Toolrooms, repair shops and training workshops wear out larger twist drills faster than they can send them away for regrinding. Ground freehand, such drills cut oversize because the lips come out unequal. These users need a benchtop drill grinder that a fitter can set from scales and use after a short introduction. It must work with the straight grinding wheels they already keep.

The machine stands indoors on a bench, runs from a 230 V, 50 Hz single-phase socket and grinds dry, so abrasive grit settles on everything. It is used for a few drills at a time, most working days. About 300 machines are needed a year.

The maker is a medium-sized machine builder. It has its own machining, sheet-metal, welding and painting shops, and the usual outside foundries, forges, moulders, heat treaters, platers and stockists.

| Subject | Target or limit |
|---|---|
| Drills | taper-shank, 13 to 25 mm diameter, 182 to 281 mm long |
| Point angles | 90, 118 and 135° |
| Lip relief | within 8 to 15° |
| Height difference between lips | at most 0.1 mm |
| Wheel | straight, 200 x 32 mm, bushed to suit the spindle, 35 m/s maximum; usable down to 180 mm |
| Gap between wheel and guard above the opening | at most 3 mm throughout wheel life |
| Push on the lip | 80 N without a setting slipping |
| Easing a setting | the drill must not drop |
| Stop control | within 250 mm of the infeed control; no restart by itself after a power cut |
| Length, idle | at most 650 mm over controls |
| Depth of base on the bench | at most 360 mm; controls and work may overhang the front |
| Mass | at most 70 kg, for a two-person lift |

---

**What the drill has to do at the wheel**

Each lip must meet the wheel at half the point angle, with relief behind it, and the second lip must repeat the first. So the machine needs a repeatable grip, a length reference that grinding never touches, and a fine infeed.

The 80 N push is a shove rather than a cut. A 370 W motor at 29.3 m/s sustains only 370 / 29.3 = 12.6 N of drag. I size the holder and its locks for 100 N.

**Flat facets on the wheel's rim**

A conical point needs the drill swung about an axis whose offset changes with diameter. Two flat facets per lip need only two tilts, whatever the size, so I choose facets. A cup wheel would grind them flatter, but users keep straight wheels, which should not be loaded on their sides. On the rim, a facet 5 mm wide is hollow by only 5² / (8 x 100) = 0.03 mm.

The drill lies at 31° to the infeed, which puts a 118° lip parallel to the wheel's face. A pivot block turns it from there, from 15° one way to 10° the other, for points of 88 to 138°.

**Bringing the wheel across to the lip**

The lip sits about 59 mm from that pivot. Between 90° and 135° points it moves 2 x 59 x sin 11.25° = 23 mm, mostly along the wheel's width. A cross-slide could correct this, but it adds a second dovetail and screw in the grit. Instead, the motor stands on a riser that turns on the bed, and the holder stands on a swivel. Both turn by the same 6, 12 or 16° for points of 90, 118 or 135°, so the angle between drill and wheel is kept. The swivel's scale is marked from -30 to +14°, inside its stops; marks to 34° each way would show angles that it can't reach.

**Motor and footprint**

A two-pole motor at 2,800 rpm drives the 200 mm wheel directly at 29.3 m/s, under the 35 m/s limit. A four-pole motor would give half that and need a belt. The motor lies across the machine: guard and motor together are 291 mm deep, and the tray under them is 320 mm. Wheel, slide and knob lie along its length.

**Infeed**

The holder moves and the wheelhead stays, so the motor's weight is off the slide. The table runs on a 60° dovetail with a steel gib and three set screws, which take up wear. The model has no cover or wipers yet to keep grit off the way and the screw; they must be added before release. At least 130 mm of way and gib guides it at either end of the 45 mm stroke. That stroke covers 10 mm of wheel wear, the range of drills and backing off.

The screw is M14 x 2, left-hand, so clockwise feeds in. Its dial has 40 divisions, each 0.05 mm. The bronze nut is 28 mm long, and meets a stop at each end.

**Gripping 13 to 25 mm**

Two hardened jaws with V-grooves hold the drill on four lines. A 90° groove centres better. But one deep enough for a 25 mm drill closes on nothing under 12.5 mm, and holds the largest drill on its very edges. A 120° groove 6 mm deep closes to 10.4 mm and touches a 25 mm drill 6.3 mm from the centre, on a groove 10.4 mm wide each side. The price is that it centres only while friction stays below tan 30° = 0.58, so the grooves must be kept oiled.

Over the last 50 mm the grooves are 8.5 mm deep. This clears a Morse 2 shank on a drill thinner than its shank.

**Making the second lip equal**

A finger at the lip could set both rotation and length, but length would then depend on an edge that is being ground. I split the jobs. The finger touches only the unground face of the idle flute. A 10 mm rod behind the jaws carries a cross pin on which the shank butts for both lips. It serves drills from 170 to about 300 mm long.

**Relief without a falling holder**

The holder rocks on a 16 mm shaft whose axis passes near the drill's point. A long tick at 16° sets the lip's relief, and the stop at 30° sets the heel. Two disc springs press the shaft's flange on a friction lining with 1,100 N. At a friction coefficient of 0.4 and a mean radius of 20 mm that holds 8.8 N m, against about 6 N m from grinding and weight. A rigid clamp would lose its grip at the first touch of the knob; the springs keep pressing.

**Wheel mount and guard**

The flanges are 78 mm across, more than a third of the wheel. They are recessed, so they press near their rims, with card blotters between. The hood is steel sheet, 3 mm on rim and front, on a 10 mm back plate. A round spark plate on an M6 stud follows the wheel down and is locked from outside.

The hood's opening starts 63° above the spindle's level; 67° would pass the 65° usual for bench grinders. At that edge the hood alone would stand 7 mm from a new wheel, and further from a worn one. So the rim has a lip folded outward there, which carries a 3 mm tongue on two M5 screws with nuts. Slots 14 mm long between centres let the tongue follow the wheel down to 175 mm.

**Materials and processes at 300 a year**

- **Tray, bed, riser, table and bracket** are sand-cast grey iron. It damps vibration, suits these hollow shapes and needs only patterns at this volume. It asks for draft, 2.5 mm of stock on milled faces, and ribs: the tray has a 5 mm deck on 8 mm ribs. The swivel disc is plain enough to turn from iron bar.
- **Most holder pieces** are C45 milled from bar and blackened. The jaws are also hardened and ground, so their groove roots have a relief slot.
- **Screws, shaft, flanges, dial and knob** are turned.
- **Guard and scales** are laser cut, and rolled where curved. The rim's lip is folded.

Motor, wheel, switch, conduit, feet, levers, lining, springs and fasteners are bought. The motor has a standard IEC 71 face, with a wheel arbor made to order.

**Order of assembly**

The feed screw, with its nut, goes into the bed, followed by dial and knob. The table and gib slide on, then the riser is bolted down and the tray screwed on from below with its feet. Swivel, bracket, rocker and holder follow. The motor and the guard's back share four screws. Then come flanges and wheel, the closed guard, and last the switch and wiring.

**Check against the brief**

- **Drills:** met; the jaws grip 11 to 32 mm, and the stop covers all the listed lengths. The smallest and largest drills that the jaws could hold may fall outside the stop's reach.
- **Point angles:** met, 88 to 138°.
- **Relief:** to be tested; estimated at 10 to 14° at the 16° tick for points of 118 and 135°. Missed at 90°: the wheel's curve takes about 5° off the tilt, which leaves arctan(tan 11° / sin 45°) = 15.4°. That point needs a lower tilt, with its own long tick.
- **Lip difference:** to be tested; one dial division is 0.05 mm.
- **Wheel:** met; 29.3 m/s, and usable down to 175 mm.
- **Gap:** met by the tongue, if it is reset as the wheel wears. The spark plate keeps 1.6 mm, but only at the top of the wheel, 27° behind the opening's edge. The tongue lies 7 mm beyond that edge, so with its tip set 101.6 mm out it is √(101.6² + 7²) - 100 = 1.8 mm from a new wheel. Slid in by 12.5 mm, it is √(89.1² + 7²) - 87.5 = 1.9 mm from one worn to 175 mm.
- **80 N push:** to be tested; the rocking lock has 8.8 N m against 6. What the swivel, riser, pivot and reach locks hold is still to be worked out.
- **No drop:** missed. Eased half a turn, the lock should keep about 5 N m against 4.4 from the weight, a thin margin that rests on the lining's friction. A spring must balance the weight, so that the lining holds only what differs from drill to drill. Its rate has to be worked out over the full tilt.
- **Stop control:** met; about 170 mm from the knob, with a no-volt-release switch.
- **Length:** met, 590 mm.
- **Base depth:** met, 320 mm.
- **Mass:** met, about 59 kg.

Known weak spots:

- The hood, with its tongue, needs a burst test.
- About 2 mm of iron separates the bracket's keyway from its screw holes in the swivel disc. I have to work out its strength, or move the holes further from the keyway.
- The riser is earthed only through bolted joints; the motor has its own earth wire. The riser's continuity must be measured, and a wire added if it falls short.

I have yet to draw the balancing spring and the cover or wipers, so the model below lacks them. I won't release the grinder without them.

design.py (build123d, millimetres) builds the pieces and their assembly, and ends with product, the parts list, where each made piece names the folder of its shop programs. Its other words: bodies: what moves as one, the first standing still; joins: how the copies of a body hold; joints: a tree, each at 0 in the pose drawn; after: joints that move first; holds_by: the pair that keeps a setting, or hand, or load; flexible: thin and springy; stops: copies that meet at the end of a range; couples: gears, screws, belts and cables; cables: drawn only; order: each copy with the way it comes from, and how far; show: about six seconds of the product at work; comes_out: pulls right out; slings: cloth or cord fast to two bodies; yearly: how many are made in a year; spec: the ratings, loads, sizes and flows of such a product; turn: leaves its place by turning. Part 1 of 3:

FILE: design.py
"""Benchtop drill grinder: tray, bed and feed slide, swivel, rocking holder with V-jaws and back stop, motor, wheel and guard."""
from math import cos, degrees, radians, sin, tan

from build123d import *

PITCH = {3: 0.5, 4: 0.7, 5: 0.8, 6: 1, 8: 1.25, 10: 1.5, 12: 1.75, 14: 2}
TAP_DRILL = {3: 2.5, 4: 3.3, 5: 4.2, 6: 5, 8: 6.8, 10: 8.5, 12: 10.2, 14: 12}
CLEARANCE = {3: 3.4, 4: 4.5, 5: 5.5, 6: 6.6, 8: 9, 10: 10.2, 12: 13}
COUNTERBORE = {4: 7.4, 5: 9.5, 6: 11, 8: 15, 10: 17}
DRAFT, STOCK = 1.5, 2.5  # of the castings
PLAY, LEAD_IN = 0.05, 0.5  # the play comes off the running shafts and the table's slide
PIN_D, PIN_L, PIN_DEPTH = 5, 16, 11  # stop pins
PIN_SLOT_W, PIN_SLOT_DEPTH = 6, 5.5  # with room for the free end of a spring pin, 5.6 at most

# Tray
FOOT_H, FOOT_D, FOOT_TAP = 21, 32, 18
TRAY_L, TRAY_W, TRAY_H, TRAY_DRAFT = 550, 316, 43, 3
SKIRT_Z, CORNER_PAD, RIM, WELL_Z, PAD_Z = 3, 42, 15, 38, 57
FEET = [(sx * 259, sy * 142) for sx in (-1, 1) for sy in (-1, 1)]
TRAY_CELLS_X = [(-269, -134), (-126, 11), (19, 181), (189, 269)]  # hollows between the ribs
TRAY_CELLS_Y = [(-152, -4), (4, 152)]
PAD_CELLS_X, PAD_WALL = [(-120, -3), (33, 167), (203, 253)], 10.5  # the pad is cored out to both its ends
CELL_Z, PAD_CELL_Z, BED_SCREW_SEAT, GATE_L, GATE_Y, GATE_Z = 33, 49, 26, 44, 159.5, 14
SWITCH_AT, SWITCH_SIZE, SWITCH_EARS, EARTH_AT = (160, 33), (90, 56, 52), [(-55, 16), (55, 16)], (160, 125)  # by the hand at the feed knob
SWITCH_SCREWS = [(SWITCH_AT[0] + x, SWITCH_AT[1] + y) for x, y in SWITCH_EARS]
WELL_SCREWS, WELL_TAP = [*SWITCH_SCREWS, EARTH_AT], 12
LUG_W, LUG_ROOTS = 14, [*[(x, TRAY_CELLS_Y[1][0]) for x, _ in SWITCH_SCREWS], (TRAY_CELLS_X[2][1], EARTH_AT[1])]  # under each of these screws a lug runs to a rib, which feeds it as it freezes

# Bed, from the middle of its round end
BED_AT = (-51, -77, FOOT_H + PAD_Z)
BED_L, BED_W, BED_H = 314, 131, 72
STEP_X, STEP_Z, SEAT_Z, SEAT_D, SPIGOT_D, SPIGOT_H = 83, 35, 38, 128, 40, 5
BED_SCREWS = [(x, y) for x in (66, 236) for y in (-47, 47)]
BED_TAP = 17
SEAT_HOLLOW = [(0, 0), (52, 0), (51, 21), (48, 24), (0, 24)]
HOLLOW_X, HOLLOW_W, POCKET_X, POCKET_W, WALL_X, FLOOR_Z = 93, 74, 256, 110, 299, 8
BOSS_IN, BOSS_OUT, BOSS_CUT_Z, FEED_Z, JOURNAL_D = 288, 316, 24, 39, 12
WAY_W, WAY_DEPTH, WAY_ANGLE, WAY_END = 92, 12, 60, 270  # dovetail
GIB_W, GIB_L, GIB_X, GIB_SCREWS, GIB_SCREW_Z, GIB_NUT_Y = 5, 160, 170, (-60, 0, 60), 66, 63

# Table and feed
TABLE_AT = (128, BED_AT[1], BED_AT[2] + BED_H)
TABLE_L, TABLE_W, TABLE_H, BEVEL, BEVEL_END = 168, 128, 21, 10, 46
RAIL_H, RECESS_W, RECESS_Z = 11.5, 54, 2
FEED_IN, FEED_OUT, FEED_D = 25, 20, 14  # M14 left-hand, so that clockwise feeds in
NUT_X, NUT_L, NUT_W, NUT_BELOW, NUT_SCREWS, NUT_SCREW_SEAT, NUT_TAP = 40, 28, 38, 13, (-12, 12), 7, 15
NUT_H = BED_H + RECESS_Z - FEED_Z
COLLAR_D, COLLAR_L, THRUST_T, JOURNAL_L, FLAT_L, FLAT_X, END_TAP = 22, 32.5, 2.5, 66, 18, 5, 13
THREAD_L = NUT_L + FEED_IN + FEED_OUT
DIAL_D, DIAL_RIM, DIAL_L, DIAL_TIP_D, DIAL_TICKS = 66, 7, 13.5, 48, 40
KNOB_D, KNOB_L, KNOB_NECK, KNOB_SPIGOT_D, KNOB_SPIGOT_L, KNOB_BORE_L, KNOB_SCREW_Z = 52, 34, 5, 36, 11.6, 35, 25
PLATE_T, TICK_W, TICK_DEPTH, RIVET_D, RIVET_L = 0.8, 0.2, 0.3, 2, 5
TICK_STEP, MARK_W = 2, 1  # degrees on the angle scales; width of the milled marks
NAMEPLATE, RATING_PLATE, DIAL_INDEX, RISER_SCALE = (98, 48), (84, 34), (10, 26), (32, 12)

# Swivel and bracket
DISC_D, DISC_H, DISC_EDGE, DISC_SPIGOT_D, DISC_SPIGOT_H, SWIVEL_RANGE = 106, 15, 7, 30, 3, (-30, 15)
SWIVEL_PIN = (34, 230)  # radius and angle
SCALE_R, SCALE_W, SCALE_SPAN, INDEX_SPAN, INDEX_H = 54.5, 12, 45, 13, 6.5
BRACKET_SCREWS, BRACKET_SCREW_SEAT, BRACKET_TAP = [(-12.5, 36), (-31.5, 24)], 8.5, 15.5
BRACKET_KEY_AT, BRACKET_KEY_L, KEY_IN_DISC, KEY_IN_BRACKET = (-22, 28.5), 25, 3.5, 2.8  # a 6 x 6 key, DIN 6885, squares the bracket to the disc
ROCK_X, ROCK_Z, HEAD_Y, HEAD_T, HEAD_W, GABLE, HEAD_CUT_Z, BRACKET_TOE = -54, 95, 39, 34, 48, 32, 26, 22
SHAFT_D, SHAFT_FLANGE_D, SHAFT_FLANGE_T, PILOT_D, PILOT_L, SHAFT_THREAD_L = 16, 45, 10, 12, 4, 20
LINING_BORE, LINING_T, LINING_GAP = 35, 2.5, 0.5  # between the shaft's flange and the bracket
ARM_SCREWS = [(14 * cos(radians(a)), 14 * sin(radians(a))) for a in (30, 150, 270)]
ROCK_PIN, ROCK_RANGE = (13, 200), (-5, 30)
FACETS = (16, ROCK_RANGE[1])  # tilts for the lip's 12 degrees of relief and, at the stop, for the heel
RELIEF_MARK, RELIEF_ENDS, RELIEF_RIVETS, RELIEF_Z = 90, (68, 139), (75, 132), 3  # the scale round the shaft's flange
SPRING_D, SPRING_BORE, SPRING_T, SPRING_CONE = 28, 10.2, 1, 0.25  # disc springs under the star knob: the cone, 0.9 when free, presses with 1100 N
ARM_T, ARM_SCREW_SEAT, CRADLE_SCREWS, CRADLE_TAP = 14, 6, [(34, -13), (34, -37)], 14

# Holder: x along the drill from the jaws' tail, y across the jaws' seam, z from the drill's axis
PIVOT_AT, HEADING, PIVOT_ON_JAW = (125, -122, 268), -31, (-125, 40)
BLOCK_R, BLOCK_LOW, BLOCK_HIGH, BLOCK_FACE, BLOCK_SCREW_SEAT, BLOCK_CHAMFER = 21, -28, 27, 11.5, 14, 1.5
CRADLE_FLOOR, CRADLE_NECK_Z, WALL_FRONT, WALL_BACK, POINT_PIN, POINT_RANGE = 14, 12, 15, 34, (13, 240), (-15, 10)
POINT_ANGLES, USUAL_POINT, POINT_MARK = (90, 100, 118, 135), 118, 90  # marked on the cradle
SLEWS = (-6, -12, -16)  # swivel and riser are set alike, for points of 90, 118 and 135 degrees on any size of drill
JAW_L, JAW_T, JAW_H, NOSE = 140, 20, 48, 14
VEE_DEPTH, VEE_ANGLE, VEE_RELIEF, JAW_GAP = 6, 120, 2, 0.5  # the jaws grip 11 to 32
MOUTH_DEPTH, MOUTH_L, VEE_CUTTER, MOUTH_PASSES = 8.5, 50, 20, (-6, 6, 0)  # at the tail the V is deeper, clear of a Morse 2 shank (18) on a thinner drill
TAIL_PLAY, JAW_PLAY = 0.05, 0.2  # on each flank of the dovetail; round the straps in the moving jaw
TAIL_Y, TAIL_NECK, TAIL_END, TAIL_CUTTER = 11, 27.6, -95, 20  # the fixed jaw's dovetail
REBATE, REBATE_END, REBATE_R, JAW_TAP, FINGER_TAP, KEEPER_TAP = 10, -105, 7, 11, 6, 7.5
FRAME_X, STRAP_W, STRAP_T, STRAP_Z, BRIDGE_Y, BRIDGE_T, STRAP_SCREW_Y = -78, 18, 9, 21, -51, 12, 10
LEVER_AT, LEVER_STUD_L, JAW_TRAVEL = (-110, 17.5), 30, 10
DOG_D, DOG_L, LOCK_FLAT_Z, LOCK_FLAT_R = 4, 4.5, 15, 2.5  # the lever's flat point bears in a pocket of the dovetail, whose ends stop the slide
THRUST_D, THRUST_L, KEEPER_T, KEEPER_SCREW_Z, CLAMP_D, CLAMP_L = 12, 3, 2, -14, 10, 72
JAW_OPEN = -BRIDGE_Y - JAW_T - JAW_GAP - KEEPER_T - 0.2 - THRUST_L
FINGER_L, FINGER_FOOT, FINGER_ARM, FINGER_Z, FINGER_R = 17, 4, (6, 10), (-3, 10), 2.5
TOOTH_L, TOOTH_Y, TOOTH_Z = 3, 1.5, -0.5
FINGER_SCREWS = [(17, z) for z in (0.5, 6.5)]

# Back stop, for drills 170 to 300 long; it is put away behind the fixed jaw
ROD_D, ROD_L, ROD_Y, ROD_END, ROD_CHANNEL = 10, 170, 27, -2, 12
FLAG_D, FLAG_L, FLAG_IN, FLAG_PRESS = 6, 50, 6, 0.02
GUIDE_L, GUIDE_BORE, GUIDE_T, GUIDE_FLANGE, GUIDE_Z = 30, 10.2, 15, 6, (-11, 8, 21)
GUIDE_END, GUIDE_SCREWS, GUIDE_TAP, THUMB_X, THUMB_L = ROD_END - FLAG_IN - FLAG_D / 2, [(-23, 15), (-7, 15)], 11.5, -10, 20

# Riser, motor, wheel and guard
RISER_Z = BED_AT[2] + SEAT_Z
AXIS_Z, LEDGE_Z, LEDGE_Y, SHELF_Z = 166, 29, -38, 47
UPRIGHT_FRONT, UPRIGHT_BACK, UPRIGHT_R, FRONT_CUT_Z, BACK_CUT_Z, RIB_L, RIB_PITCH = 3, 19, 50, 53, 104, 21, 70
RISER_BOLT, RISER_RANGE, RISER_TAP, RISER_MARK_L = (46, 82.5), (-17, 3), 21, 10  # the riser turns to bring the wheel's face across to the drill
BOLT_SLOT_W, BOLT_SEAT_Z, BOLT_SEAT_Y, BOLT_SEAT_L = 13, 45, 31, 41
MOTOR_SPIGOT, MOTOR_PCD = 70, 85  # IEC 71 motor face B14 FT85
MOTOR_SCREWS = [(MOTOR_PCD / 2 * cos(radians(a)), MOTOR_PCD / 2 * sin(radians(a))) for a in (45, 135, 225, 315)]
WHEEL_D, WHEEL_T, ARBOR_D, BLOTTER_D, BLOTTER_T, SHOULDER_L, WHEEL_NUT_H = 200, 32, 20, 90, 0.5, 20.5, 8
FLANGE_D, FLANGE_HUB_D, FLANGE_RIM, FLANGE_RECESS, RECESS_DEPTH, INNER_T, OUTER_T = 78, 40, 3, 58, 1.6, 13.5, 11.5  # ANSI B7.1: 9.5 or more at the bore
KEY_W, KEYWAY_W, KEYWAY_TO = 6, 6.05, 12.8
GUARD_R, GUARD_T, GUARD_L, BACK_T, BACK_BOSS_R, GUARD_TAP = 110, 3, 75, 10, 58, 10.5
GUARD_FROM, GUARD_TO, GUARD_APEX = 63, 319, (29, -3)
GUARD_SCREWS, EAR_R = (90, 135, 180, 225, 310), 10  # an ear on the rim keeps each screw two diameters from the edge
SPARK_D, SPARK_T, SPARK_Y, SPARK_GAP, SPARK_STUD_L = 46, 2, 40, 1.6, 25
TONGUE_L, TONGUE_W, TONGUE_T, TONGUE_Z, TONGUE_TRAVEL, TONGUE_SLOT_X = 38, 58, 3, 42.5, 14, 24.5  # it closes the gap at the opening's edge
LIP_R, LIP_DROP, TONGUE_SCREW_R, TONGUE_SCREWS = 128, 7, 120, (-18, 18)  # the lip is folded out of the rim

UP, DOWN = (Align.CENTER, Align.CENTER, Align.MIN), (Align.CENTER, Align.CENTER, Align.MAX)
CUT = Mode.SUBTRACT


def polar(r, angle):
    return r * cos(radians(angle)), r * sin(radians(angle))


def facing(at, way, x=None):
    """The place at a point whose z points that way."""
    return Plane(origin=at, z_dir=way, x_dir=x).location


def span(x0, x1, y0, y1, z0, z1):
    return Solid.make_box(x1 - x0, y1 - y0, z1 - z0, Plane((x0, y0, z0)))


def turned(profile):
    """A body of revolution about z from (radius, z) points."""
    with BuildPart() as p:
        with BuildSketch(Plane.XZ):
            Polygon(*profile, align=None)
        revolve(axis=Axis.Z)
    return p.part


def drilled(d, depth):
    """A drilled hole from z = 0 down, with the drill's point."""
    return turned([(0, 0), (0, -depth - 0.3 * d), (d / 2, -depth), (d / 2, 0)])


def tapped(d, depth, drill=None):
    """A thread from z = 0 down, in a hole drilled three pitches deeper."""
    r, drill = TAP_DRILL[d] / 2, drill or depth + 3 * PITCH[d]
    return turned([(0, 0), (0, -drill - 0.6 * r), (r, -drill), (r, -depth), (d / 2, -depth), (d / 2, 0)])


def cap_hole(d, seat, depth=None):
    """Cuts the hole for a cap screw whose head lies seat deep."""
    CounterBoreHole(CLEARANCE[d] / 2, COUNTERBORE[d] / 2, seat, depth)


def slot_travel(pin, travel, play=PIN_SLOT_W - PIN_D):
    """The travel between the centres of a slot's ends: the pin's play adds the rest."""
    ease = degrees(play / 2 / pin[0])
    return travel[0] + ease, travel[1] - ease


SWIVEL_SLOT, POINT_SLOT = slot_travel(SWIVEL_PIN, SWIVEL_RANGE), slot_travel(POINT_PIN, POINT_RANGE)
ROCK_SLOT, BOLT_SLOT = slot_travel(ROCK_PIN, (-ROCK_RANGE[1], -ROCK_RANGE[0])), slot_travel(RISER_BOLT, RISER_RANGE, BOLT_SLOT_W - 12)


def stop_slot(pin, travel, depth=PIN_SLOT_DEPTH, width=PIN_SLOT_W):
    """The arc slot, from z = 0 up, that lets its piece turn through travel about z over a standing pin."""
    with BuildPart() as p:
        with BuildSketch():
            with BuildLine(mode=Mode.PRIVATE) as arc:
                CenterArc((0, 0), pin[0], pin[1] - travel[1], travel[1] - travel[0])
            SlotArc(arc.edges()[0], width)
        extrude(amount=depth)
    return p.part


def milled_marks(lines):
    """Radial marks from z = 0 down: (angle, inner radius, outer radius)."""
    with BuildPart() as p:
        with BuildSketch():
            for angle, inner, outer in lines:
                with Locations(polar((inner + outer) / 2, angle)):
                    SlotCenterToCenter(outer - inner, MARK_W, rotation=angle)
        extrude(amount=-TICK_DEPTH)
    return p.part


def bracket_keyway(z, toe=0):
    """The keyway's outline at that height; toe runs it out toward the front."""
    with BuildSketch(Plane.XY.offset(z)) as s:
        with Locations((BRACKET_KEY_AT[0], BRACKET_KEY_AT[1] - toe / 2)):
            SlotOverall(BRACKET_KEY_L + 0.2 + toe, KEYWAY_W, rotation=90)
    return s.sketch


def rolled_rivets(radius, z, angles):
    return [Rot(0, 0, a) * Pos(radius, 0, z + INDEX_H / 2) * Rot(0, 90, 0) for a in angles]


def corners(size):
    return [(sx * (size[0] / 2 - 4), sy * (size[1] / 2 - 4)) for sx in (-1, 1) for sy in (-1, 1)]


def bed_outline(grow=0, length=BED_L):
    with BuildSketch() as s:
        Circle(BED_W / 2 + grow)
        Rectangle(length + grow, BED_W + 2 * grow, align=(Align.MIN, Align.CENTER))
        fillet(s.vertices().group_by(Axis.X)[-1], 3 + grow)
    return s.sketch


# Where the plates sit: on the bed, on the tray, and round the swivel
NAMEPLATE_AT = Pos(0, -BED_W / 2) * Rot(90 - DRAFT, 0, 0) * Pos(196, 32)
RATING_PLATE_AT = Pos(TRAY_L / 2, 48, TRAY_H) * Rot(0, -TRAY_DRAFT, 0) * Plane.YZ.location * Pos(0, -20)
DIAL_INDEX_AT, DIAL_INDEX_RIVETS = Pos(BOSS_OUT - DIAL_INDEX[0] / 2, 0, BED_H), [(-1, -9), (-1, 9)]
RISER_SCALE_X, RISER_SCALE_RIVETS = 12, [(-12, -3), (12, -3)]
RISER_SCALE_AT = Rot(0, 0, 180) * Pos(0, -BED_W / 2) * Rot(90 - DRAFT, 0, 0) * Pos(-RISER_SCALE_X, STEP_Z - RISER_SCALE[1] / 2)
SCALE_RIVETS = [polar(SCALE_R + SCALE_W / 2, a) for a in (4 - SCALE_SPAN, SCALE_SPAN - 4)]
BED_RIVETS_AT = [place * Pos(at) for place, holes in ((NAMEPLATE_AT, corners(NAMEPLATE)), (DIAL_INDEX_AT, DIAL_INDEX_RIVETS), (RISER_SCALE_AT, RISER_SCALE_RIVETS)) for at in holes]
INDEX_Z, INDEX_RIVETS = 1.3, (-9, 9)
INDEX_RIVETS_AT = rolled_rivets(DISC_D / 2, INDEX_Z, INDEX_RIVETS)


def tray_body():
    with BuildPart() as p:
        with BuildSketch(Plane.XY.offset(TRAY_H)):
            RectangleRounded(TRAY_L, TRAY_W, 3)
        extrude(amount=SKIRT_Z - TRAY_H, taper=-TRAY_DRAFT)
        fillet(p.faces().sort_by(Axis.Z)[-1].edges(), 2)
        with BuildSketch(Plane.XY.offset(SKIRT_Z)):
            with GridLocations(TRAY_L + 4 - CORNER_PAD, TRAY_W + 4 - CORNER_PAD, 2, 2):
                RectangleRounded(CORNER_PAD, CORNER_PAD, 6)
        extrude(amount=-SKIRT_Z, taper=10)
        # the well that catches the grit, and the pad for the bed
        with BuildSketch(Plane.XY.offset(TRAY_H)) as well:
            Rectangle(TRAY_L - 2 * RIM, TRAY_W - 2 * RIM)
            with Locations(BED_AT[:2]):
                add(bed_outline(5), mode=CUT)
            fillet(well.vertices().filter_by(lambda v: abs(v.X) > 259 or v.Y < -142), 6)
        extrude(amount=WELL_Z - TRAY_H, taper=30, mode=CUT)
        fillet(p.edges().filter_by_position(Axis.Z, WELL_Z, WELL_Z), 2.5)
        with BuildSketch(Plane.XY.offset(PAD_Z)):
            with Locations(BED_AT[:2]):
                add(bed_outline())
        extrude(amount=TRAY_H - PAD_Z, taper=-TRAY_DRAFT)
        fillet(p.edges().filter_by_position(Axis.Z, TRAY_H, TRAY_H).filter_by(lambda e: (e @ 0.5).Y > -144 and (e @ 0.5).X < 265 and e.distance_to(Pos(*BED_AT[:2], TRAY_H) * bed_outline(1)) < 0.01), 3)
    return p.part


def tray_cells():
    with BuildSketch(Plane.XY.offset(SKIRT_Z)) as s:
        for x0, x1 in TRAY_CELLS_X:
            for y0, y1 in TRAY_CELLS_Y:
                with Locations((x0, y0)):
                    Rectangle(x1 - x0, y1 - y0, align=Align.MIN)
        with GridLocations(TRAY_L, TRAY_W, 2, 2):
            RectangleRounded(2 * CORNER_PAD - 4, 2 * CORNER_PAD - 4, 8, mode=CUT)
        fillet(s.vertices(), 7)
    return s.sketch


def tray_hollows():  # between the ribs and bosses underneath
    with BuildPart() as p:
        extrude(tray_cells(), CELL_Z - SKIRT_Z, taper=TRAY_DRAFT)
        with BuildSketch(Plane.XY.offset(WELL_Z - WELL_TAP)):
            for screw, root in zip(WELL_SCREWS, LUG_ROOTS):
                SlotCenterPoint((Vector(screw) + root) / 2, screw, LUG_W)
        extrude(amount=WELL_TAP, taper=-TRAY_DRAFT, mode=CUT)
        fillet(p.edges().group_by(Axis.Z)[-1], 3)
        with BuildSketch(Plane.XY.offset(CELL_Z)) as s:
            for x0, x1 in PAD_CELLS_X:
                with Locations((x0, BED_AT[1])):
                    Rectangle(x1 - x0, BED_W, align=(Align.MIN, Align.CENTER))
            SlotCenterPoint((TRAY_L / 2, BED_AT[1]), BED_AT[:2], BED_W - 2 * PAD_WALL, mode=Mode.INTERSECT)
            with Locations((TRAY_L / 2, -TRAY_W / 2)):
                Rectangle(2 * CORNER_PAD + 2, 2 * CORNER_PAD + 2, mode=CUT)
            fillet(s.vertices().filter_by(lambda v: v.X > BED_AT[0] + 1), 7)
        extrude(amount=PAD_CELL_Z - CELL_Z, taper=TRAY_DRAFT)
        fillet(p.edges().group_by(Axis.Z)[-1], 3)
        with Locations(*[(BED_AT[0] + x, BED_AT[1] + y, SKIRT_Z) for x, y in BED_SCREWS]):
            Cone(12, 13.5, CELL_Z, align=UP, mode=CUT)
    return p.part


def make_tray():
    with BuildPart() as p:
        add(tray_body())
        add(tray_hollows(), mode=CUT)
        with BuildSketch(Plane.XY.offset(GATE_Z)):  # where the gate is milled off
            with Locations((0, GATE_Y + 10)):
                SlotCenterToCenter(GATE_L, 20)
        extrude(amount=-GATE_Z, mode=CUT)
        with Locations(*[facing((x, y, 0), (0, 0, -1)) for x, y in FEET]):
            add(tapped(8, FOOT_TAP), mode=CUT)
        with Locations(*[facing((BED_AT[0] + x, BED_AT[1] + y, 0), (0, 0, -1)) for x, y in BED_SCREWS]):
            cap_hole(8, BED_SCREW_SEAT)
        with Locations(*[(x, y, WELL_Z) for x, y in WELL_SCREWS]):
            Hole(2.5, WELL_TAP)
        with Locations(*[RATING_PLATE_AT * Pos(at) for at in corners(RATING_PLATE)]):
            add(drilled(RIVET_D, RIVET_L), mode=CUT)
    return p.part

def bed_casting(stock=0):
    """The bed as cast; stock is left on the faces that are milled."""
    with BuildPart() as p:
        add(bed_outline())
        extrude(amount=BED_H + stock, taper=DRAFT)
        with BuildSketch(Plane.XZ):
            step = Polygon((-70, STEP_Z), (STEP_X, STEP_Z), (STEP_X + 1.1, STEP_Z + 42), (-70, STEP_Z + 42), align=None)
            fillet(step.vertices().filter_by(lambda v: v.X == STEP_X), 3)
        extrude(amount=BED_W, both=True, mode=CUT)
        with Locations((0, 0, STEP_Z)):
            Cone(SEAT_D / 2 + 0.1, SEAT_D / 2, SEAT_Z - STEP_Z + stock, align=UP)
        with BuildSketch(Plane.YZ.offset(BOSS_OUT - 10)):  # the pad behind the dial
            with BuildLine():
                Polyline((36, 50), (38, 0), (-38, 0), (-36, 50))
                RadiusArc((-36, 50), (-16, BED_H), 30)
                Line((-16, BED_H), (16, BED_H))
                RadiusArc((16, BED_H), (36, 50), 30)
            make_face()
            if stock:
                Polygon((-16, BED_H), (16, BED_H), (15, BED_H + stock), (-15, BED_H + stock), align=None)
        extrude(amount=10 + 2 * stock)
        with BuildPart(mode=CUT) as hollow:
            with BuildSketch(Plane.XY.offset(BED_H)) as s:
                with Locations((HOLLOW_X, 0)):
                    Rectangle(WALL_X - HOLLOW_X, HOLLOW_W, align=(Align.MIN, Align.CENTER))
                with Locations((POCKET_X, 0)):
                    Rectangle(WALL_X - POCKET_X, POCKET_W, align=(Align.MIN, Align.CENTER))
                with Locations((BOSS_IN - 2, 0)):
                    Rectangle(20, 40, align=(Align.MIN, Align.CENTER), mode=CUT)
                fillet(s.vertices(), 6)
            extrude(amount=FLOOR_Z - BED_H, taper=2)
            fillet(hollow.edges().group_by(Axis.Z)[0], 3)
            if stock:
                extrude(s.sketch, stock, taper=-2)
    return p.part

def seat_hollow():
    with BuildPart() as p:
        add(turned(SEAT_HOLLOW))
        with Locations(polar(*RISER_BOLT)):
            Cone(14, 15, SEAT_Z, align=UP, mode=CUT)
    return p.part


def way_section(front, back, depth):
    """A dovetail across y that hangs from z = 0."""
    under = depth / tan(radians(WAY_ANGLE))
    return [(front, 0), (front - under, -depth), (back + under, -depth), (back, 0)]


def make_bed():
    with BuildPart() as p:
        add(bed_casting())
        add(seat_hollow(), mode=CUT)
        with BuildSketch(Plane.YZ.offset(STEP_X)):
            with Locations((0, BED_H)):
                Polygon(*way_section(-WAY_W / 2, WAY_W / 2, WAY_DEPTH), align=None)
        extrude(amount=WAY_END - STEP_X, mode=CUT)
        add(span(BOSS_IN - 8, BOSS_IN, -26, 26, BOSS_CUT_Z, BED_H), mode=CUT)
        with Locations(facing((BOSS_OUT, 0, FEED_Z), (1, 0, 0))):
            Hole(JOURNAL_D / 2, BOSS_OUT - BOSS_IN + 1)
        with Locations((0, 0, SEAT_Z)):
            Hole(SPIGOT_D / 2, SPIGOT_H + 1)
            with Locations(polar(*RISER_BOLT)):
                add(tapped(12, RISER_TAP), mode=CUT)
        for x, y in BED_SCREWS:
            with Locations(facing((x, y, 0), (0, 0, -1))):
                add(tapped(8, BED_TAP, STEP_Z + 1 if x < STEP_X else None), mode=CUT)
        with Locations(*[facing((GIB_X + x, GIB_NUT_Y + 2, GIB_SCREW_Z), (0, 1, 0)) for x in GIB_SCREWS]):
            CounterBoreHole(2.5, 5, 2, 20)
        with Locations(*BED_RIVETS_AT):
            add(drilled(RIVET_D, RIVET_L), mode=CUT)
    return p.part


GIB_SECTION = [(y + (WAY_DEPTH - 0.5 - z) / tan(radians(WAY_ANGLE)), z) for y, z in [(0, 0), (GIB_W - 0.5, 0), (GIB_W - 0.5, RAIL_H), (0, RAIL_H)]]
GIB_DIMPLE_Y, GIB_DIMPLE_D = 6, CLEARANCE[5]


def make_gib():
    with BuildPart() as p:
        with BuildSketch(Plane.YZ):
            Polygon(*GIB_SECTION, align=None)
        extrude(amount=GIB_L / 2, both=True)
        with Locations(*[facing((x, GIB_DIMPLE_Y, WAY_DEPTH - BED_H + GIB_SCREW_Z), (0, 1, 0)) for x in GIB_SCREWS]):
            Cylinder(GIB_DIMPLE_D / 2, 8, align=UP, mode=CUT)
    return p.part


RAILS = way_section(-WAY_W / 2 + PLAY, WAY_W / 2 - GIB_W - PLAY, RAIL_H)


def table_casting(stock=0):
    with BuildPart() as p:
        with BuildSketch():
            RectangleRounded(TABLE_L, TABLE_W, 2)
        extrude(amount=TABLE_H + stock, taper=DRAFT)
        with BuildSketch():
            RectangleRounded(TABLE_L, TABLE_W, 2)
        extrude(amount=-RAIL_H - stock, taper=DRAFT)
        with BuildPart(mode=CUT):  # the bevel along the front edge
            for x, rise in ((BEVEL_END, 0), (BEVEL_END + 6, BEVEL + 4)):
                with BuildSketch(Plane.YZ.offset(x)):
                    with Locations((-TABLE_W / 2, TABLE_H - BEVEL + rise)):
                        Polygon((-2, -2), (20, 20), (-2, 20), align=None)
            loft()
            extrude(faces().sort_by(Axis.X)[0], TABLE_L)
    return p.part


def make_table():
    with BuildPart() as p:
        add(table_casting())
        with BuildSketch(Plane.YZ):
            Rectangle(2 * TABLE_W, RAIL_H, align=(Align.CENTER, Align.MAX))
            Polygon(*RAILS, align=None, mode=CUT)
        extrude(amount=TABLE_L, both=True, mode=CUT)
        add(span(-TABLE_L, TABLE_L, -RECESS_W / 2, RECESS_W / 2, -RAIL_H, RECESS_Z), mode=CUT)
        with Locations((0, 0, TABLE_H)):
            CounterBoreHole(6, DISC_SPIGOT_D / 2, DISC_SPIGOT_H + 0.5)
            with Locations(*[(NUT_X, y) for y in NUT_SCREWS]):
                cap_hole(6, NUT_SCREW_SEAT)
            with Locations(polar(*SWIVEL_PIN)):
                add(drilled(PIN_D, PIN_DEPTH), mode=CUT)
            with Locations(*SCALE_RIVETS):
                add(drilled(RIVET_D, RIVET_L), mode=CUT)
    return p.part


def make_feed_nut():
    with BuildPart() as p:
        add(span(-NUT_L / 2, NUT_L / 2, -NUT_W / 2, NUT_W / 2, -NUT_BELOW, NUT_H))
        with Locations(Rot(0, 90, 0)):
            Hole(FEED_D / 2)
        with Locations(*[(0, y, NUT_H) for y in NUT_SCREWS]):
            add(tapped(6, NUT_TAP), mode=CUT)
    return p.part


FEED_END, FEED_ROOT_R, JOURNAL_R = -COLLAR_L - THREAD_L, 5.5, (JOURNAL_D - PLAY) / 2
FEED_SCREW = [(0, FEED_END), (FEED_ROOT_R, FEED_END), (FEED_D / 2, FEED_END + 1.5), (FEED_D / 2, -COLLAR_L - 4),  # thread
              (FEED_ROOT_R, -COLLAR_L - 4), (FEED_ROOT_R, -COLLAR_L), (COLLAR_D / 2, -COLLAR_L), (COLLAR_D / 2, 0),  # relief and collar
              (JOURNAL_R, 0), (JOURNAL_R, JOURNAL_L - LEAD_IN), (JOURNAL_R - LEAD_IN, JOURNAL_L), (0, JOURNAL_L)]


def make_feed_screw():
    with BuildPart() as p:
        add(turned(FEED_SCREW))
        with Locations(facing((0, 0, FEED_END), (0, 0, -1))):
            add(tapped(6, END_TAP), mode=CUT)
        add(span(FLAT_X, 8, -8, 8, JOURNAL_L - FLAT_L, JOURNAL_L), mode=CUT)
    return p.part


DIAL = [(KNOB_SPIGOT_D / 2, 0), (DIAL_D / 2, 0), (DIAL_D / 2, DIAL_RIM), (DIAL_TIP_D / 2, DIAL_L), (KNOB_SPIGOT_D / 2, DIAL_L)]


def dial_tick(k):
    """Both ends of the centre line of a round tick, 1 wide; every fifth is long."""
    way = Vector(DIAL_TIP_D / 2 - DIAL_D / 2, 0, DIAL_L - DIAL_RIM).normalized()
    edge = Vector(DIAL_D / 2, 0, DIAL_RIM) + Vector(way.Z, 0, -way.X) * (0.5 - TICK_DEPTH)
    return [(edge + way * t).rotate(Axis.Z, k * 360 / DIAL_TICKS) for t in (-1, 4 if k % 5 else 7)]


def make_dial():
    with BuildPart() as p:
        add(turned(DIAL))
        add([Plane(b, z_dir=a - b) * Solid.revolve(tick_section((a - b).length), 360, Axis.Z) for a, b in map(dial_tick, range(DIAL_TICKS))], mode=CUT)
        with Locations(facing((DIAL_D / 2, 0, DIAL_RIM / 2), (1, 0, 0))):
            Hole(2, 17)
    return p.part


def tick_section(length):
    with BuildSketch(Plane.XZ) as s:
        Circle(0.5)
        Rectangle(1, length, align=(Align.CENTER, Align.MIN))
        split(bisect_by=Plane.YZ)
    return s.sketch.face()


DIAL_SEAT_R, KNOB_R, KNOB_END = (KNOB_SPIGOT_D - PLAY) / 2, KNOB_D / 2, KNOB_SPIGOT_L + KNOB_L
FEED_KNOB = [(0, 0), (DIAL_SEAT_R - LEAD_IN, 0), (DIAL_SEAT_R, LEAD_IN), (DIAL_SEAT_R, KNOB_SPIGOT_L),  # the dial's seat
             (KNOB_R - 1, KNOB_SPIGOT_L), (KNOB_R - 1, KNOB_SPIGOT_L + KNOB_NECK - 1),  # plain neck
             (KNOB_R, KNOB_SPIGOT_L + KNOB_NECK), (KNOB_R, KNOB_END - 1.5), (KNOB_R - 1.5, KNOB_END), (0, KNOB_END)]  # the grip is knurled but drawn smooth


def make_feed_knob():
    with BuildPart() as p:
        add(turned(FEED_KNOB))
        with Locations(Rot(180, 0, 0)):
            add(turned([(0, 0), (0, -KNOB_BORE_L - 4.54), (5.9, -KNOB_BORE_L - 1), (5.9, -KNOB_BORE_L), (6, -KNOB_BORE_L), (6, 0)]), mode=CUT)
        with Locations(facing((KNOB_D / 2, 0, KNOB_SCREW_Z), (1, 0, 0))):
            Hole(3, KNOB_D / 2 - 2)
    return p.part


def make_swivel_disc():
    with BuildPart() as p:
        Cylinder(DISC_D / 2, DISC_H, align=UP)
        fillet(p.edges().sort_by(Axis.Z)[-1], DISC_EDGE)
        Cylinder((DISC_SPIGOT_D - PLAY) / 2, DISC_SPIGOT_H, align=DOWN)
        chamfer(p.edges().sort_by(Axis.Z)[0], LEAD_IN)
        Hole(6.5)
        add(stop_slot(SWIVEL_PIN, SWIVEL_SLOT), mode=CUT)
        extrude(bracket_keyway(DISC_H), -KEY_IN_DISC, mode=CUT)
        with Locations(*[facing((x, y, 0), (0, 0, -1)) for x, y in BRACKET_SCREWS]):
            cap_hole(8, BRACKET_SCREW_SEAT)
        with Locations(*INDEX_RIVETS_AT):
            add(drilled(RIVET_D, RIVET_L), mode=CUT)
    return p.part


def bracket_casting():
    """As cast, with stock on the sole and on both faces of the head."""
    left, right, eaves = ROCK_X - HEAD_W / 2, ROCK_X + HEAD_W / 2, ROCK_Z + GABLE - HEAD_W / 2
    with BuildPart() as p:
        with BuildSketch(Plane.XZ.offset(-HEAD_Y - HEAD_T - STOCK)) as s:
            Polygon((-44, -4), (0, -4), (0, 18), (right + 5, 36), (right, 55), (right, eaves), (ROCK_X, ROCK_Z + GABLE), (left, eaves), (left, 66), (-44, 25), align=None)
            fillet(s.vertices().filter_by(lambda v: v.Y > 1), 7)
        extrude(amount=HEAD_T + 2 * STOCK, taper=DRAFT)
        with BuildSketch(Plane.XZ.offset(STOCK - HEAD_Y)):  # the foot reaches forward over the disc
            Polygon((-42, -STOCK), (-4, -STOCK), (-4, 16), (-11, 24), (-38, 24), (-42, 20), align=None)
        extrude(amount=BRACKET_TOE, taper=DRAFT)
    return p.part


ROCK_ON_BRACKET = facing((ROCK_X, HEAD_Y, ROCK_Z), (0, -1, 0), (1, 0, 0))
BRACKET_MARK, KEYWAY_TOE = [(RELIEF_MARK, SHAFT_FLANGE_D / 2, GABLE)], 8


def make_bracket():
    with BuildPart() as p:
        add(bracket_casting())
        add([span(-90, 10, 0, 90, -5, 0), span(-90, 10, HEAD_Y + HEAD_T, 90, 0, 140), span(-90, 10, 0, HEAD_Y, HEAD_CUT_Z, 140)], mode=CUT)
        with Locations(ROCK_ON_BRACKET):
            Hole(SHAFT_D / 2)
            add(milled_marks(BRACKET_MARK), mode=CUT)
            with Locations(polar(*ROCK_PIN)):
                add(drilled(PIN_D, PIN_DEPTH), mode=CUT)
        with Locations(*[facing((x, y, 0), (0, 0, -1)) for x, y in BRACKET_SCREWS]):
            add(tapped(8, BRACKET_TAP), mode=CUT)
        extrude(bracket_keyway(0, KEYWAY_TOE), KEY_IN_BRACKET, mode=CUT)
    return p.part


SHAFT_R, SHAFT_STEP, PILOT_R = (SHAFT_D - PLAY) / 2, 1 - HEAD_T, (PILOT_D - PLAY) / 2
SHAFT_END, PILOT_END = SHAFT_STEP - SHAFT_THREAD_L, SHAFT_FLANGE_T + PILOT_L
ROCKING_SHAFT = [(0, SHAFT_END), (3.8, SHAFT_END), (5, SHAFT_END + 1.2), (5, SHAFT_STEP - 3), (3.9, SHAFT_STEP - 3), (3.9, SHAFT_STEP),  # M10 with its relief
                 (SHAFT_R - LEAD_IN, SHAFT_STEP), (SHAFT_R, SHAFT_STEP + LEAD_IN), (SHAFT_R, LINING_GAP),  # journal
                 (LINING_BORE / 2 - PLAY, LINING_GAP), (LINING_BORE / 2 - PLAY, LINING_T), (SHAFT_FLANGE_D / 2, LINING_T), (SHAFT_FLANGE_D / 2, SHAFT_FLANGE_T),  # flange, with the lining's seat
                 (PILOT_R, SHAFT_FLANGE_T), (PILOT_R, PILOT_END - LEAD_IN), (PILOT_R - LEAD_IN, PILOT_END), (0, PILOT_END)]
RELIEF_RIVETS_AT = rolled_rivets(SHAFT_FLANGE_D / 2, RELIEF_Z, RELIEF_RIVETS)


def make_rocking_shaft():
    with BuildPart() as p:
        add(turned(ROCKING_SHAFT))
        add(stop_slot(ROCK_PIN, ROCK_SLOT, SHAFT_FLANGE_T), mode=CUT)
        with Locations(*ARM_SCREWS):
            Hole(2.5)
        with Locations(*RELIEF_RIVETS_AT):
            add(drilled(RIVET_D, RIVET_L), mode=CUT)
    return p.part


def make_rocking_arm():
    with BuildPart() as p:
        with BuildSketch() as s:
            Polygon((-28, -22), (-22, -28), (16, -50), (48, -50), (48, -6), (34, -2), (19, 14), (-26, 16), align=None)
            fillet(s.vertices().filter_by(lambda v: v.X == 34), 12)
            fillet(s.vertices().filter_by(lambda v: not 25 < v.X < 45), 2)
        extrude(amount=ARM_T)
        with Locations(Rot(180, 0, 0)):
            Hole(PILOT_D / 2, PILOT_L + 1)
        with Locations(*[(x, y, ARM_T) for x, y in ARM_SCREWS]):
            cap_hole(5, ARM_SCREW_SEAT)
        with Locations(*CRADLE_SCREWS):
            Hole(4.5)
    return p.part


ROCK_AT = (TABLE_AT[0] + ROCK_X, TABLE_AT[1] + HEAD_Y, TABLE_AT[2] + TABLE_H + DISC_H + ROCK_Z)
NECK_X, NECK_Y = ROCK_AT[0] + CRADLE_SCREWS[0][0] - PIVOT_AT[0], ROCK_AT[1] - SHAFT_FLANGE_T - ARM_T - PIVOT_AT[1]
NECK_SCREWS = [(NECK_X, NECK_Y, ROCK_AT[2] + z - PIVOT_AT[2]) for _, z in CRADLE_SCREWS]
CRADLE_MARKS = [(POINT_MARK + (a - USUAL_POINT) / 2, BLOCK_R, BLOCK_R + (9 if a == USUAL_POINT else 5)) for a in POINT_ANGLES]


def cradle_outline(stock=0):
    right, left = NECK_X + 14, NECK_X - 14
    with BuildSketch() as s:  # floor and neck
        Polygon((-19, -19), (19, -19), (19, 32), (right, 52), (right, NECK_Y + stock), (left, NECK_Y + stock), (left, 44), (-19, 32), align=None)
        fillet(s.vertices().filter_by(lambda v: v.Y < 0 or v.Y == 52 or (v.X, v.Y) == (-19, 32)), 12)
    return s.sketch


def make_cradle():
    with BuildPart() as p:
        with BuildSketch(Plane.XY.offset(BLOCK_LOW - CRADLE_FLOOR)):
            add(cradle_outline())
        extrude(amount=BLOCK_HIGH - BLOCK_LOW + CRADLE_FLOOR)
        add(span(-50, 50, WALL_BACK, NECK_Y, CRADLE_NECK_Z, BLOCK_HIGH), mode=CUT)
        add(span(-50, 50, -20, WALL_FRONT, BLOCK_LOW, BLOCK_HIGH), mode=CUT)
        with Locations((0, 0, BLOCK_LOW)):
            Cylinder(BLOCK_R + PLAY, BLOCK_HIGH - BLOCK_LOW, align=UP, mode=CUT)
            Hole(5)
            with Locations(polar(*POINT_PIN)):
                add(drilled(PIN_D, PIN_DEPTH), mode=CUT)
        with Locations(*[facing(at, (0, 1, 0)) for at in NECK_SCREWS]):
            add(tapped(8, CRADLE_TAP), mode=CUT)
        with Locations((0, 0, BLOCK_HIGH)):
            add(milled_marks(CRADLE_MARKS), mode=CUT)
    return p.part


def tail_section(play=0):
    """The fixed jaw's dovetail, as (y, z) points."""
    neck, wide = TAIL_NECK / 2 + play, TAIL_NECK / 2 + play + (JAW_T - TAIL_Y) / tan(radians(WAY_ANGLE))
    return [(TAIL_Y, -neck), (JAW_T, -wide), (JAW_T, wide), (TAIL_Y, neck)]


BLOCK_SLOT_PIN = (POINT_PIN[0], POINT_PIN[1] - HEADING)
BLOCK_MARK = [(POINT_MARK - HEADING, BLOCK_R - 6, BLOCK_R)]


def make_pivot_block():
    face = BLOCK_FACE - PIVOT_ON_JAW[1]
    with BuildPart() as p:
        with BuildSketch(Plane.XY.offset(BLOCK_LOW)):
            Circle(BLOCK_R)
            Rectangle(2 * BLOCK_R, -face, align=(Align.CENTER, Align.MAX))
        extrude(amount=BLOCK_HIGH - BLOCK_LOW)
        chamfer(p.edges().filter_by(Axis.X).group_by(Axis.Z)[-1], BLOCK_CHAMFER)
        with BuildSketch(Plane.YZ):
            with Locations((-PIVOT_ON_JAW[1], 0)):
                Polygon(*tail_section(TAIL_PLAY), align=None)
            with Locations((ROD_Y + ROD_CHANNEL / 2 - PIVOT_ON_JAW[1], 0)):  # the back stop's rod passes
                Rectangle(2 * ROD_CHANNEL, ROD_CHANNEL, align=(Align.MAX, Align.CENTER))
        extrude(amount=BLOCK_R, both=True, mode=CUT)
        with Locations((0, 0, BLOCK_HIGH)):
            cap_hole(10, BLOCK_HIGH - BLOCK_SCREW_SEAT)
            add(milled_marks(BLOCK_MARK), mode=CUT)
            with Locations((LEVER_AT[0] - PIVOT_ON_JAW[0], LEVER_AT[1] - PIVOT_ON_JAW[1])):
                Hole(3, 16)
        with Locations((0, 0, BLOCK_LOW)):
            add(stop_slot(BLOCK_SLOT_PIN, POINT_SLOT), mode=CUT)
    return p.part


VEE_SPREAD = tan(radians(VEE_ANGLE / 2))
VEE_HALF, MOUTH_HALF = VEE_DEPTH * VEE_SPREAD, MOUTH_DEPTH * VEE_SPREAD

def jaw_blank():
    """What both jaws share: the nose, the V-groove and the slots for the straps. It lies on the +y side of the seam."""
    with BuildPart() as p:
        add(span(-JAW_L, 0, 0, JAW_T, -JAW_H / 2, JAW_H / 2))
        chamfer(p.edges().filter_by(Axis.Y).group_by(Axis.X)[0], NOSE)
        with BuildSketch(Plane.YZ):
            Polygon((0, -VEE_HALF), (VEE_DEPTH, 0), (0, VEE_HALF), align=None)
            SlotOverall(VEE_DEPTH + 1, VEE_RELIEF, align=(Align.MIN, Align.CENTER))
        extrude(amount=-JAW_L, mode=CUT)
        with BuildSketch(Plane.YZ):
            Polygon((0, -MOUTH_HALF), (MOUTH_DEPTH, 0), (0, MOUTH_HALF), align=None)
        extrude(amount=-MOUTH_L, mode=CUT)
        for z in MOUTH_PASSES:  # the cutter's run-out
            with Locations(facing((-MOUTH_L, MOUTH_DEPTH - abs(z) / VEE_SPREAD, z), (0, -1, 0), (1, 0, 0))):
                add(turned([(0, 0), (VEE_CUTTER / 2, VEE_CUTTER / 2 / VEE_SPREAD), (VEE_CUTTER / 2, JAW_T), (0, JAW_T)]), mode=CUT)
        with Locations(*[(FRAME_X, JAW_T / 2, s * (STRAP_Z + STRAP_T / 2)) for s in (-1, 1)]):
            Box(STRAP_W + PLAY, JAW_T, STRAP_T, mode=CUT)
    return p.part


FINGER_SCREWS_AT = [facing((-JAW_L, y, z), (-1, 0, 0)) for y, z in FINGER_SCREWS]
GUIDE_SCREWS_AT = [facing((GUIDE_END + x, JAW_T, z), (0, 1, 0)) for x, z in GUIDE_SCREWS]
LOCK_FLAT_L, LOCK_FLAT_Y = 2 * JAW_TRAVEL + DOG_D, LEVER_AT[1] - LOCK_FLAT_R

def make_fixed_jaw():
    with BuildPart() as p:
        add(jaw_blank())
        with BuildPart(mode=CUT):  # the dovetail, with the cutter's run-out
            top = TAIL_CUTTER / 2 - (JAW_T - TAIL_Y) / tan(radians(WAY_ANGLE))
            with BuildSketch(Plane.YZ.offset(TAIL_END)):
                Polygon((TAIL_Y, TAIL_NECK / 2), tail_section()[2], (JAW_T, 30), (TAIL_Y, 30), align=None)
            extrude(amount=-JAW_L)
            with Locations(facing((TAIL_END, TAIL_Y, (TAIL_NECK + TAIL_CUTTER) / 2), (0, 1, 0))):
                Cone(TAIL_CUTTER / 2, top, JAW_T - TAIL_Y, align=UP)
            mirror(about=Plane.XY)
        with Locations(*[facing((FRAME_X, STRAP_SCREW_Y, s * STRAP_Z), (0, 0, s)) for s in (-1, 1)]):
            add(tapped(6, JAW_TAP), mode=CUT)
        with BuildSketch(Plane.XY.offset(LOCK_FLAT_Z)):
            with Locations((LEVER_AT[0], LOCK_FLAT_Y)):
                RectangleRounded(LOCK_FLAT_L, JAW_T, LOCK_FLAT_R, align=(Align.CENTER, Align.MIN))
        extrude(amount=JAW_H, mode=CUT)
        with Locations(*GUIDE_SCREWS_AT):
            add(tapped(5, GUIDE_TAP), mode=CUT)
        with Locations(*FINGER_SCREWS_AT):
            add(tapped(3, FINGER_TAP), mode=CUT)
    return p.part


def make_moving_jaw():
    with BuildPart() as p:
        add(jaw_blank(), rotation=(180, 0, 0))
        with BuildSketch(Plane.XZ.offset(JAW_T)):
            with Locations(*[(REBATE_END, s * JAW_H / 2) for s in (-1, 1)]):
                RectangleRounded(100, 2 * REBATE, REBATE_R, align=(Align.MAX, Align.CENTER))
        extrude(amount=-REBATE, mode=CUT)
        with Locations(*[(FRAME_X, -JAW_T / 2, s * (STRAP_Z - JAW_PLAY / 2 + STRAP_T / 2)) for s in (-1, 1)]):
            Box(STRAP_W + JAW_PLAY, JAW_T, STRAP_T, mode=CUT)
        with Locations(facing((FRAME_X, -JAW_T, 0), (0, -1, 0))):
            Hole(THRUST_D / 2 + 0.1, THRUST_L + 0.1)
        with Locations(facing((FRAME_X, -JAW_T, KEEPER_SCREW_Z), (0, -1, 0))):
            add(tapped(4, KEEPER_TAP), mode=CUT)
    return p.part


STRAP_SEAT, STRAP_TAP, STRAP_END = 6.5, 10, facing((0, BRIDGE_Y, STRAP_T / 2), (0, -1, 0))


def make_strap():
    with BuildPart() as p:
        add(span(-STRAP_W / 2, STRAP_W / 2, BRIDGE_Y, JAW_T, 0, STRAP_T))
        with Locations((0, STRAP_SCREW_Y, STRAP_T)):
            cap_hole(6, STRAP_SEAT)
        with Locations(STRAP_END):
            add(tapped(4, STRAP_TAP), mode=CUT)
    return p.part


BRIDGE_SCREWS, BRIDGE_SEAT = [(s * (STRAP_Z + STRAP_T / 2), 0) for s in (-1, 1)], 4.4


def make_bridge():
    with BuildPart() as p:
        Box(2 * (STRAP_Z + STRAP_T), STRAP_W, BRIDGE_T, align=UP)
        Hole(CLAMP_D / 2)
        with Locations(*[(x, y, BRIDGE_T) for x, y in BRIDGE_SCREWS]):
            cap_hole(4, BRIDGE_SEAT)
    return p.part


THRUST_R, NECK_END = THRUST_D / 2, THRUST_L + KEEPER_T + 0.3
COLLAR_END, THREAD_START = NECK_END + THRUST_L, NECK_END + THRUST_L + 3
CLAMP_SCREW = [(0, 0), (THRUST_R, 0), (THRUST_R, THRUST_L), (3.5, THRUST_L), (3.5, NECK_END), (THRUST_R, NECK_END), (THRUST_R, COLLAR_END),  # two collars, the keeper between
               (3.9, COLLAR_END), (3.9, THREAD_START), (CLAMP_D / 2, THREAD_START), (CLAMP_D / 2, CLAMP_L - 1.2), (3.8, CLAMP_L), (0, CLAMP_L)]  # thread with its relief
HANDLE_PIN_Z, HANDLE_Z = CLAMP_L - 7, CLAMP_L - 12


def make_clamp_screw():
    with BuildPart() as p:
        add(turned(CLAMP_SCREW))
        with Locations(facing((0, 0, HANDLE_PIN_Z), (0, 1, 0))):
            Hole(1.5)
    return p.part


def make_keeper():
    with BuildPart() as p:
        with BuildSketch():
            with Locations((0, 5)):
                RectangleRounded(16, 25, 2, align=(Align.CENTER, Align.MAX))
            with Locations((0, 5)):
                SlotCenterToCenter(10, 7.4, rotation=90, mode=CUT)
            with Locations((0, KEEPER_SCREW_Z)):
                Circle(2.25, mode=CUT)
        extrude(amount=KEEPER_T)
    return p.part


def finger_outline():
    near, far = FINGER_ARM
    with BuildSketch() as s:
        Polygon((0, near), (0, JAW_T), (-FINGER_FOOT, JAW_T), (-FINGER_FOOT, far), (-FINGER_L, far), (-FINGER_L, TOOTH_Y), (TOOTH_L - FINGER_L, TOOTH_Y), (TOOTH_L - FINGER_L, near), align=None)
        fillet(s.vertices().filter_by(lambda v: (v.X, v.Y) in ((-FINGER_FOOT, far), (TOOTH_L - FINGER_L, near))), FINGER_R)
    return s.sketch


FINGER_HOLES_AT = [facing((-FINGER_FOOT, y, z), (-1, 0, 0)) for y, z in FINGER_SCREWS]


def make_finger():
    """From the jaw's nose. It only indexes: the idle flute's unground face lies on the tooth, 2 to 3 behind the lip, and the back stop sets the length."""
    with BuildPart() as p:
        with BuildSketch(Plane.XY.offset(FINGER_Z[0])):
            add(finger_outline())
        extrude(amount=FINGER_Z[1] - FINGER_Z[0])
        add(span(-FINGER_L, 0, 0, FINGER_ARM[0], TOOTH_Z, FINGER_Z[1]), mode=CUT)
        with Locations(*FINGER_HOLES_AT):
            Hole(CLEARANCE[3] / 2, FINGER_FOOT)
    return p.part


GUIDE_BORE_AT, THUMB_AT = facing((0, ROD_Y - JAW_T, 0), (1, 0, 0)), facing((THUMB_X, ROD_Y - JAW_T, GUIDE_Z[0]), (0, 0, -1))


def make_stop_guide():
    """From its rear end, on the fixed jaw's back."""
    low, step, high = GUIDE_Z
    with BuildPart() as p:
        add(span(-GUIDE_L, 0, 0, GUIDE_T, low, high))
        add(span(-GUIDE_L, 0, GUIDE_FLANGE, GUIDE_T, step, high), mode=CUT)
        with Locations(GUIDE_BORE_AT):
            Hole(GUIDE_BORE / 2)
        with Locations(THUMB_AT):
            Hole(2.5, -low)
        with Locations(*[facing((x, GUIDE_FLANGE, z), (0, 1, 0)) for x, z in GUIDE_SCREWS]):
            Hole(CLEARANCE[5] / 2)
    return p.part


FLAG_AT = facing((ROD_D / 2, 0, -FLAG_IN), (1, 0, 0))


def make_stop_rod():
    """It is drawn out and turned until its cross pin, the flag, lies behind the drill. The shank's end butts on the flag for both lips, so they come out equal."""
    with BuildPart() as p:
        Cylinder(ROD_D / 2, ROD_L, align=DOWN)
        with Locations(FLAG_AT):
            Hole((FLAG_D - FLAG_PRESS) / 2)
    return p.part


def riser_casting():
    top, slope, mid = AXIS_Z + UPRIGHT_R, tan(radians(DRAFT)), (UPRIGHT_FRONT + UPRIGHT_BACK) / 2
    with BuildPart() as p:
        Cone(SEAT_D / 2, SEAT_D / 2 - SHELF_Z * slope, SHELF_Z, align=UP)
        with BuildSketch(Plane.YZ):
            ledge = Polygon((-70, LEDGE_Z), (LEDGE_Y, LEDGE_Z), (LEDGE_Y + 0.6, SHELF_Z), (-70, SHELF_Z), align=None)
            fillet(ledge.vertices().filter_by(lambda v: v.X == LEDGE_Y), 3)
        extrude(amount=SEAT_D, both=True, mode=CUT)
        with BuildPart():  # the upright that carries the motor
            with BuildSketch(Plane.XZ):
                with Locations((0, AXIS_Z)):
                    Circle(UPRIGHT_R)
                x, z = polar(UPRIGHT_R, DRAFT)
                foot = x + (AXIS_Z + z - SHELF_Z) * slope
                Polygon((-foot, SHELF_Z), (foot, SHELF_Z), (x, AXIS_Z + z), (-x, AXIS_Z + z), align=None)
            extrude(amount=SEAT_D, both=True)
            with BuildSketch(Plane.YZ):
                head = (UPRIGHT_BACK - UPRIGHT_FRONT) / 2 + 2
                foot = head + (top - SHELF_Z) * slope
                Polygon((mid - foot, SHELF_Z), (mid + foot, SHELF_Z), (mid + head, top), (mid - head, top), align=None)
            extrude(amount=SEAT_D, both=True, mode=Mode.INTERSECT)
        with BuildPart():  # two ribs behind it
            with BuildSketch(Plane.XY.offset(SHELF_Z)):
                with GridLocations(RIB_PITCH, 0, 2, 1):
                    with Locations((0, UPRIGHT_BACK)):
                        Rectangle(12, RIB_L, align=(Align.CENTER, Align.MIN))
            extrude(amount=BACK_CUT_Z - SHELF_Z, taper=DRAFT)
            split(bisect_by=Plane((0, UPRIGHT_BACK + RIB_L, SHELF_Z + 5), z_dir=(0, -2.7, -1)))
        fillet(p.faces().filter_by_position(Axis.Z, SHELF_Z, SHELF_Z)[0].inner_wires().edges(), 3)
    return p.part


def make_riser():
    with BuildPart() as p:
        add(riser_casting())
        add(span(-70, 70, -20, UPRIGHT_FRONT, FRONT_CUT_Z, 250), mode=CUT)
        add(span(-70, 70, UPRIGHT_BACK, 40, BACK_CUT_Z, 250), mode=CUT)
        Cylinder((SPIGOT_D - PLAY) / 2, SPIGOT_H, align=DOWN)
        chamfer(p.edges().sort_by(Axis.Z)[0], LEAD_IN)
        add(stop_slot(RISER_BOLT, BOLT_SLOT, SHELF_Z, BOLT_SLOT_W), mode=CUT)
        with BuildSketch(Plane.XZ.offset(-BOLT_SEAT_Y)):  # the washer's seat
            with Locations((0, BOLT_SEAT_Z + 8)):
                SlotCenterToCenter(BOLT_SEAT_L, 16)
        extrude(amount=-SEAT_D / 2, mode=CUT)
        with BuildSketch(Plane.XZ.offset(1.5 - SEAT_D / 2)):  # the mark that is read on the bed's scale
            SlotCenterToCenter(2 * RISER_MARK_L, 2, rotation=90)
        extrude(amount=-2, mode=CUT)
        with Locations(facing((0, UPRIGHT_FRONT, AXIS_Z), (0, -1, 0), (1, 0, 0))):
            Hole(MOTOR_SPIGOT / 2, 20)
            with Locations(*MOTOR_SCREWS):
                Hole(3.3, 20)
    return p.part


def flange_section(thickness):
    """From the face on the blotter at z = 0; the recess leaves only the rim to press."""
    return [(ARBOR_D / 2, RECESS_DEPTH), (FLANGE_RECESS / 2 - RECESS_DEPTH, RECESS_DEPTH), (FLANGE_RECESS / 2, 0), (FLANGE_D / 2, 0), (FLANGE_D / 2, FLANGE_RIM), (FLANGE_HUB_D / 2, thickness), (ARBOR_D / 2, thickness)]
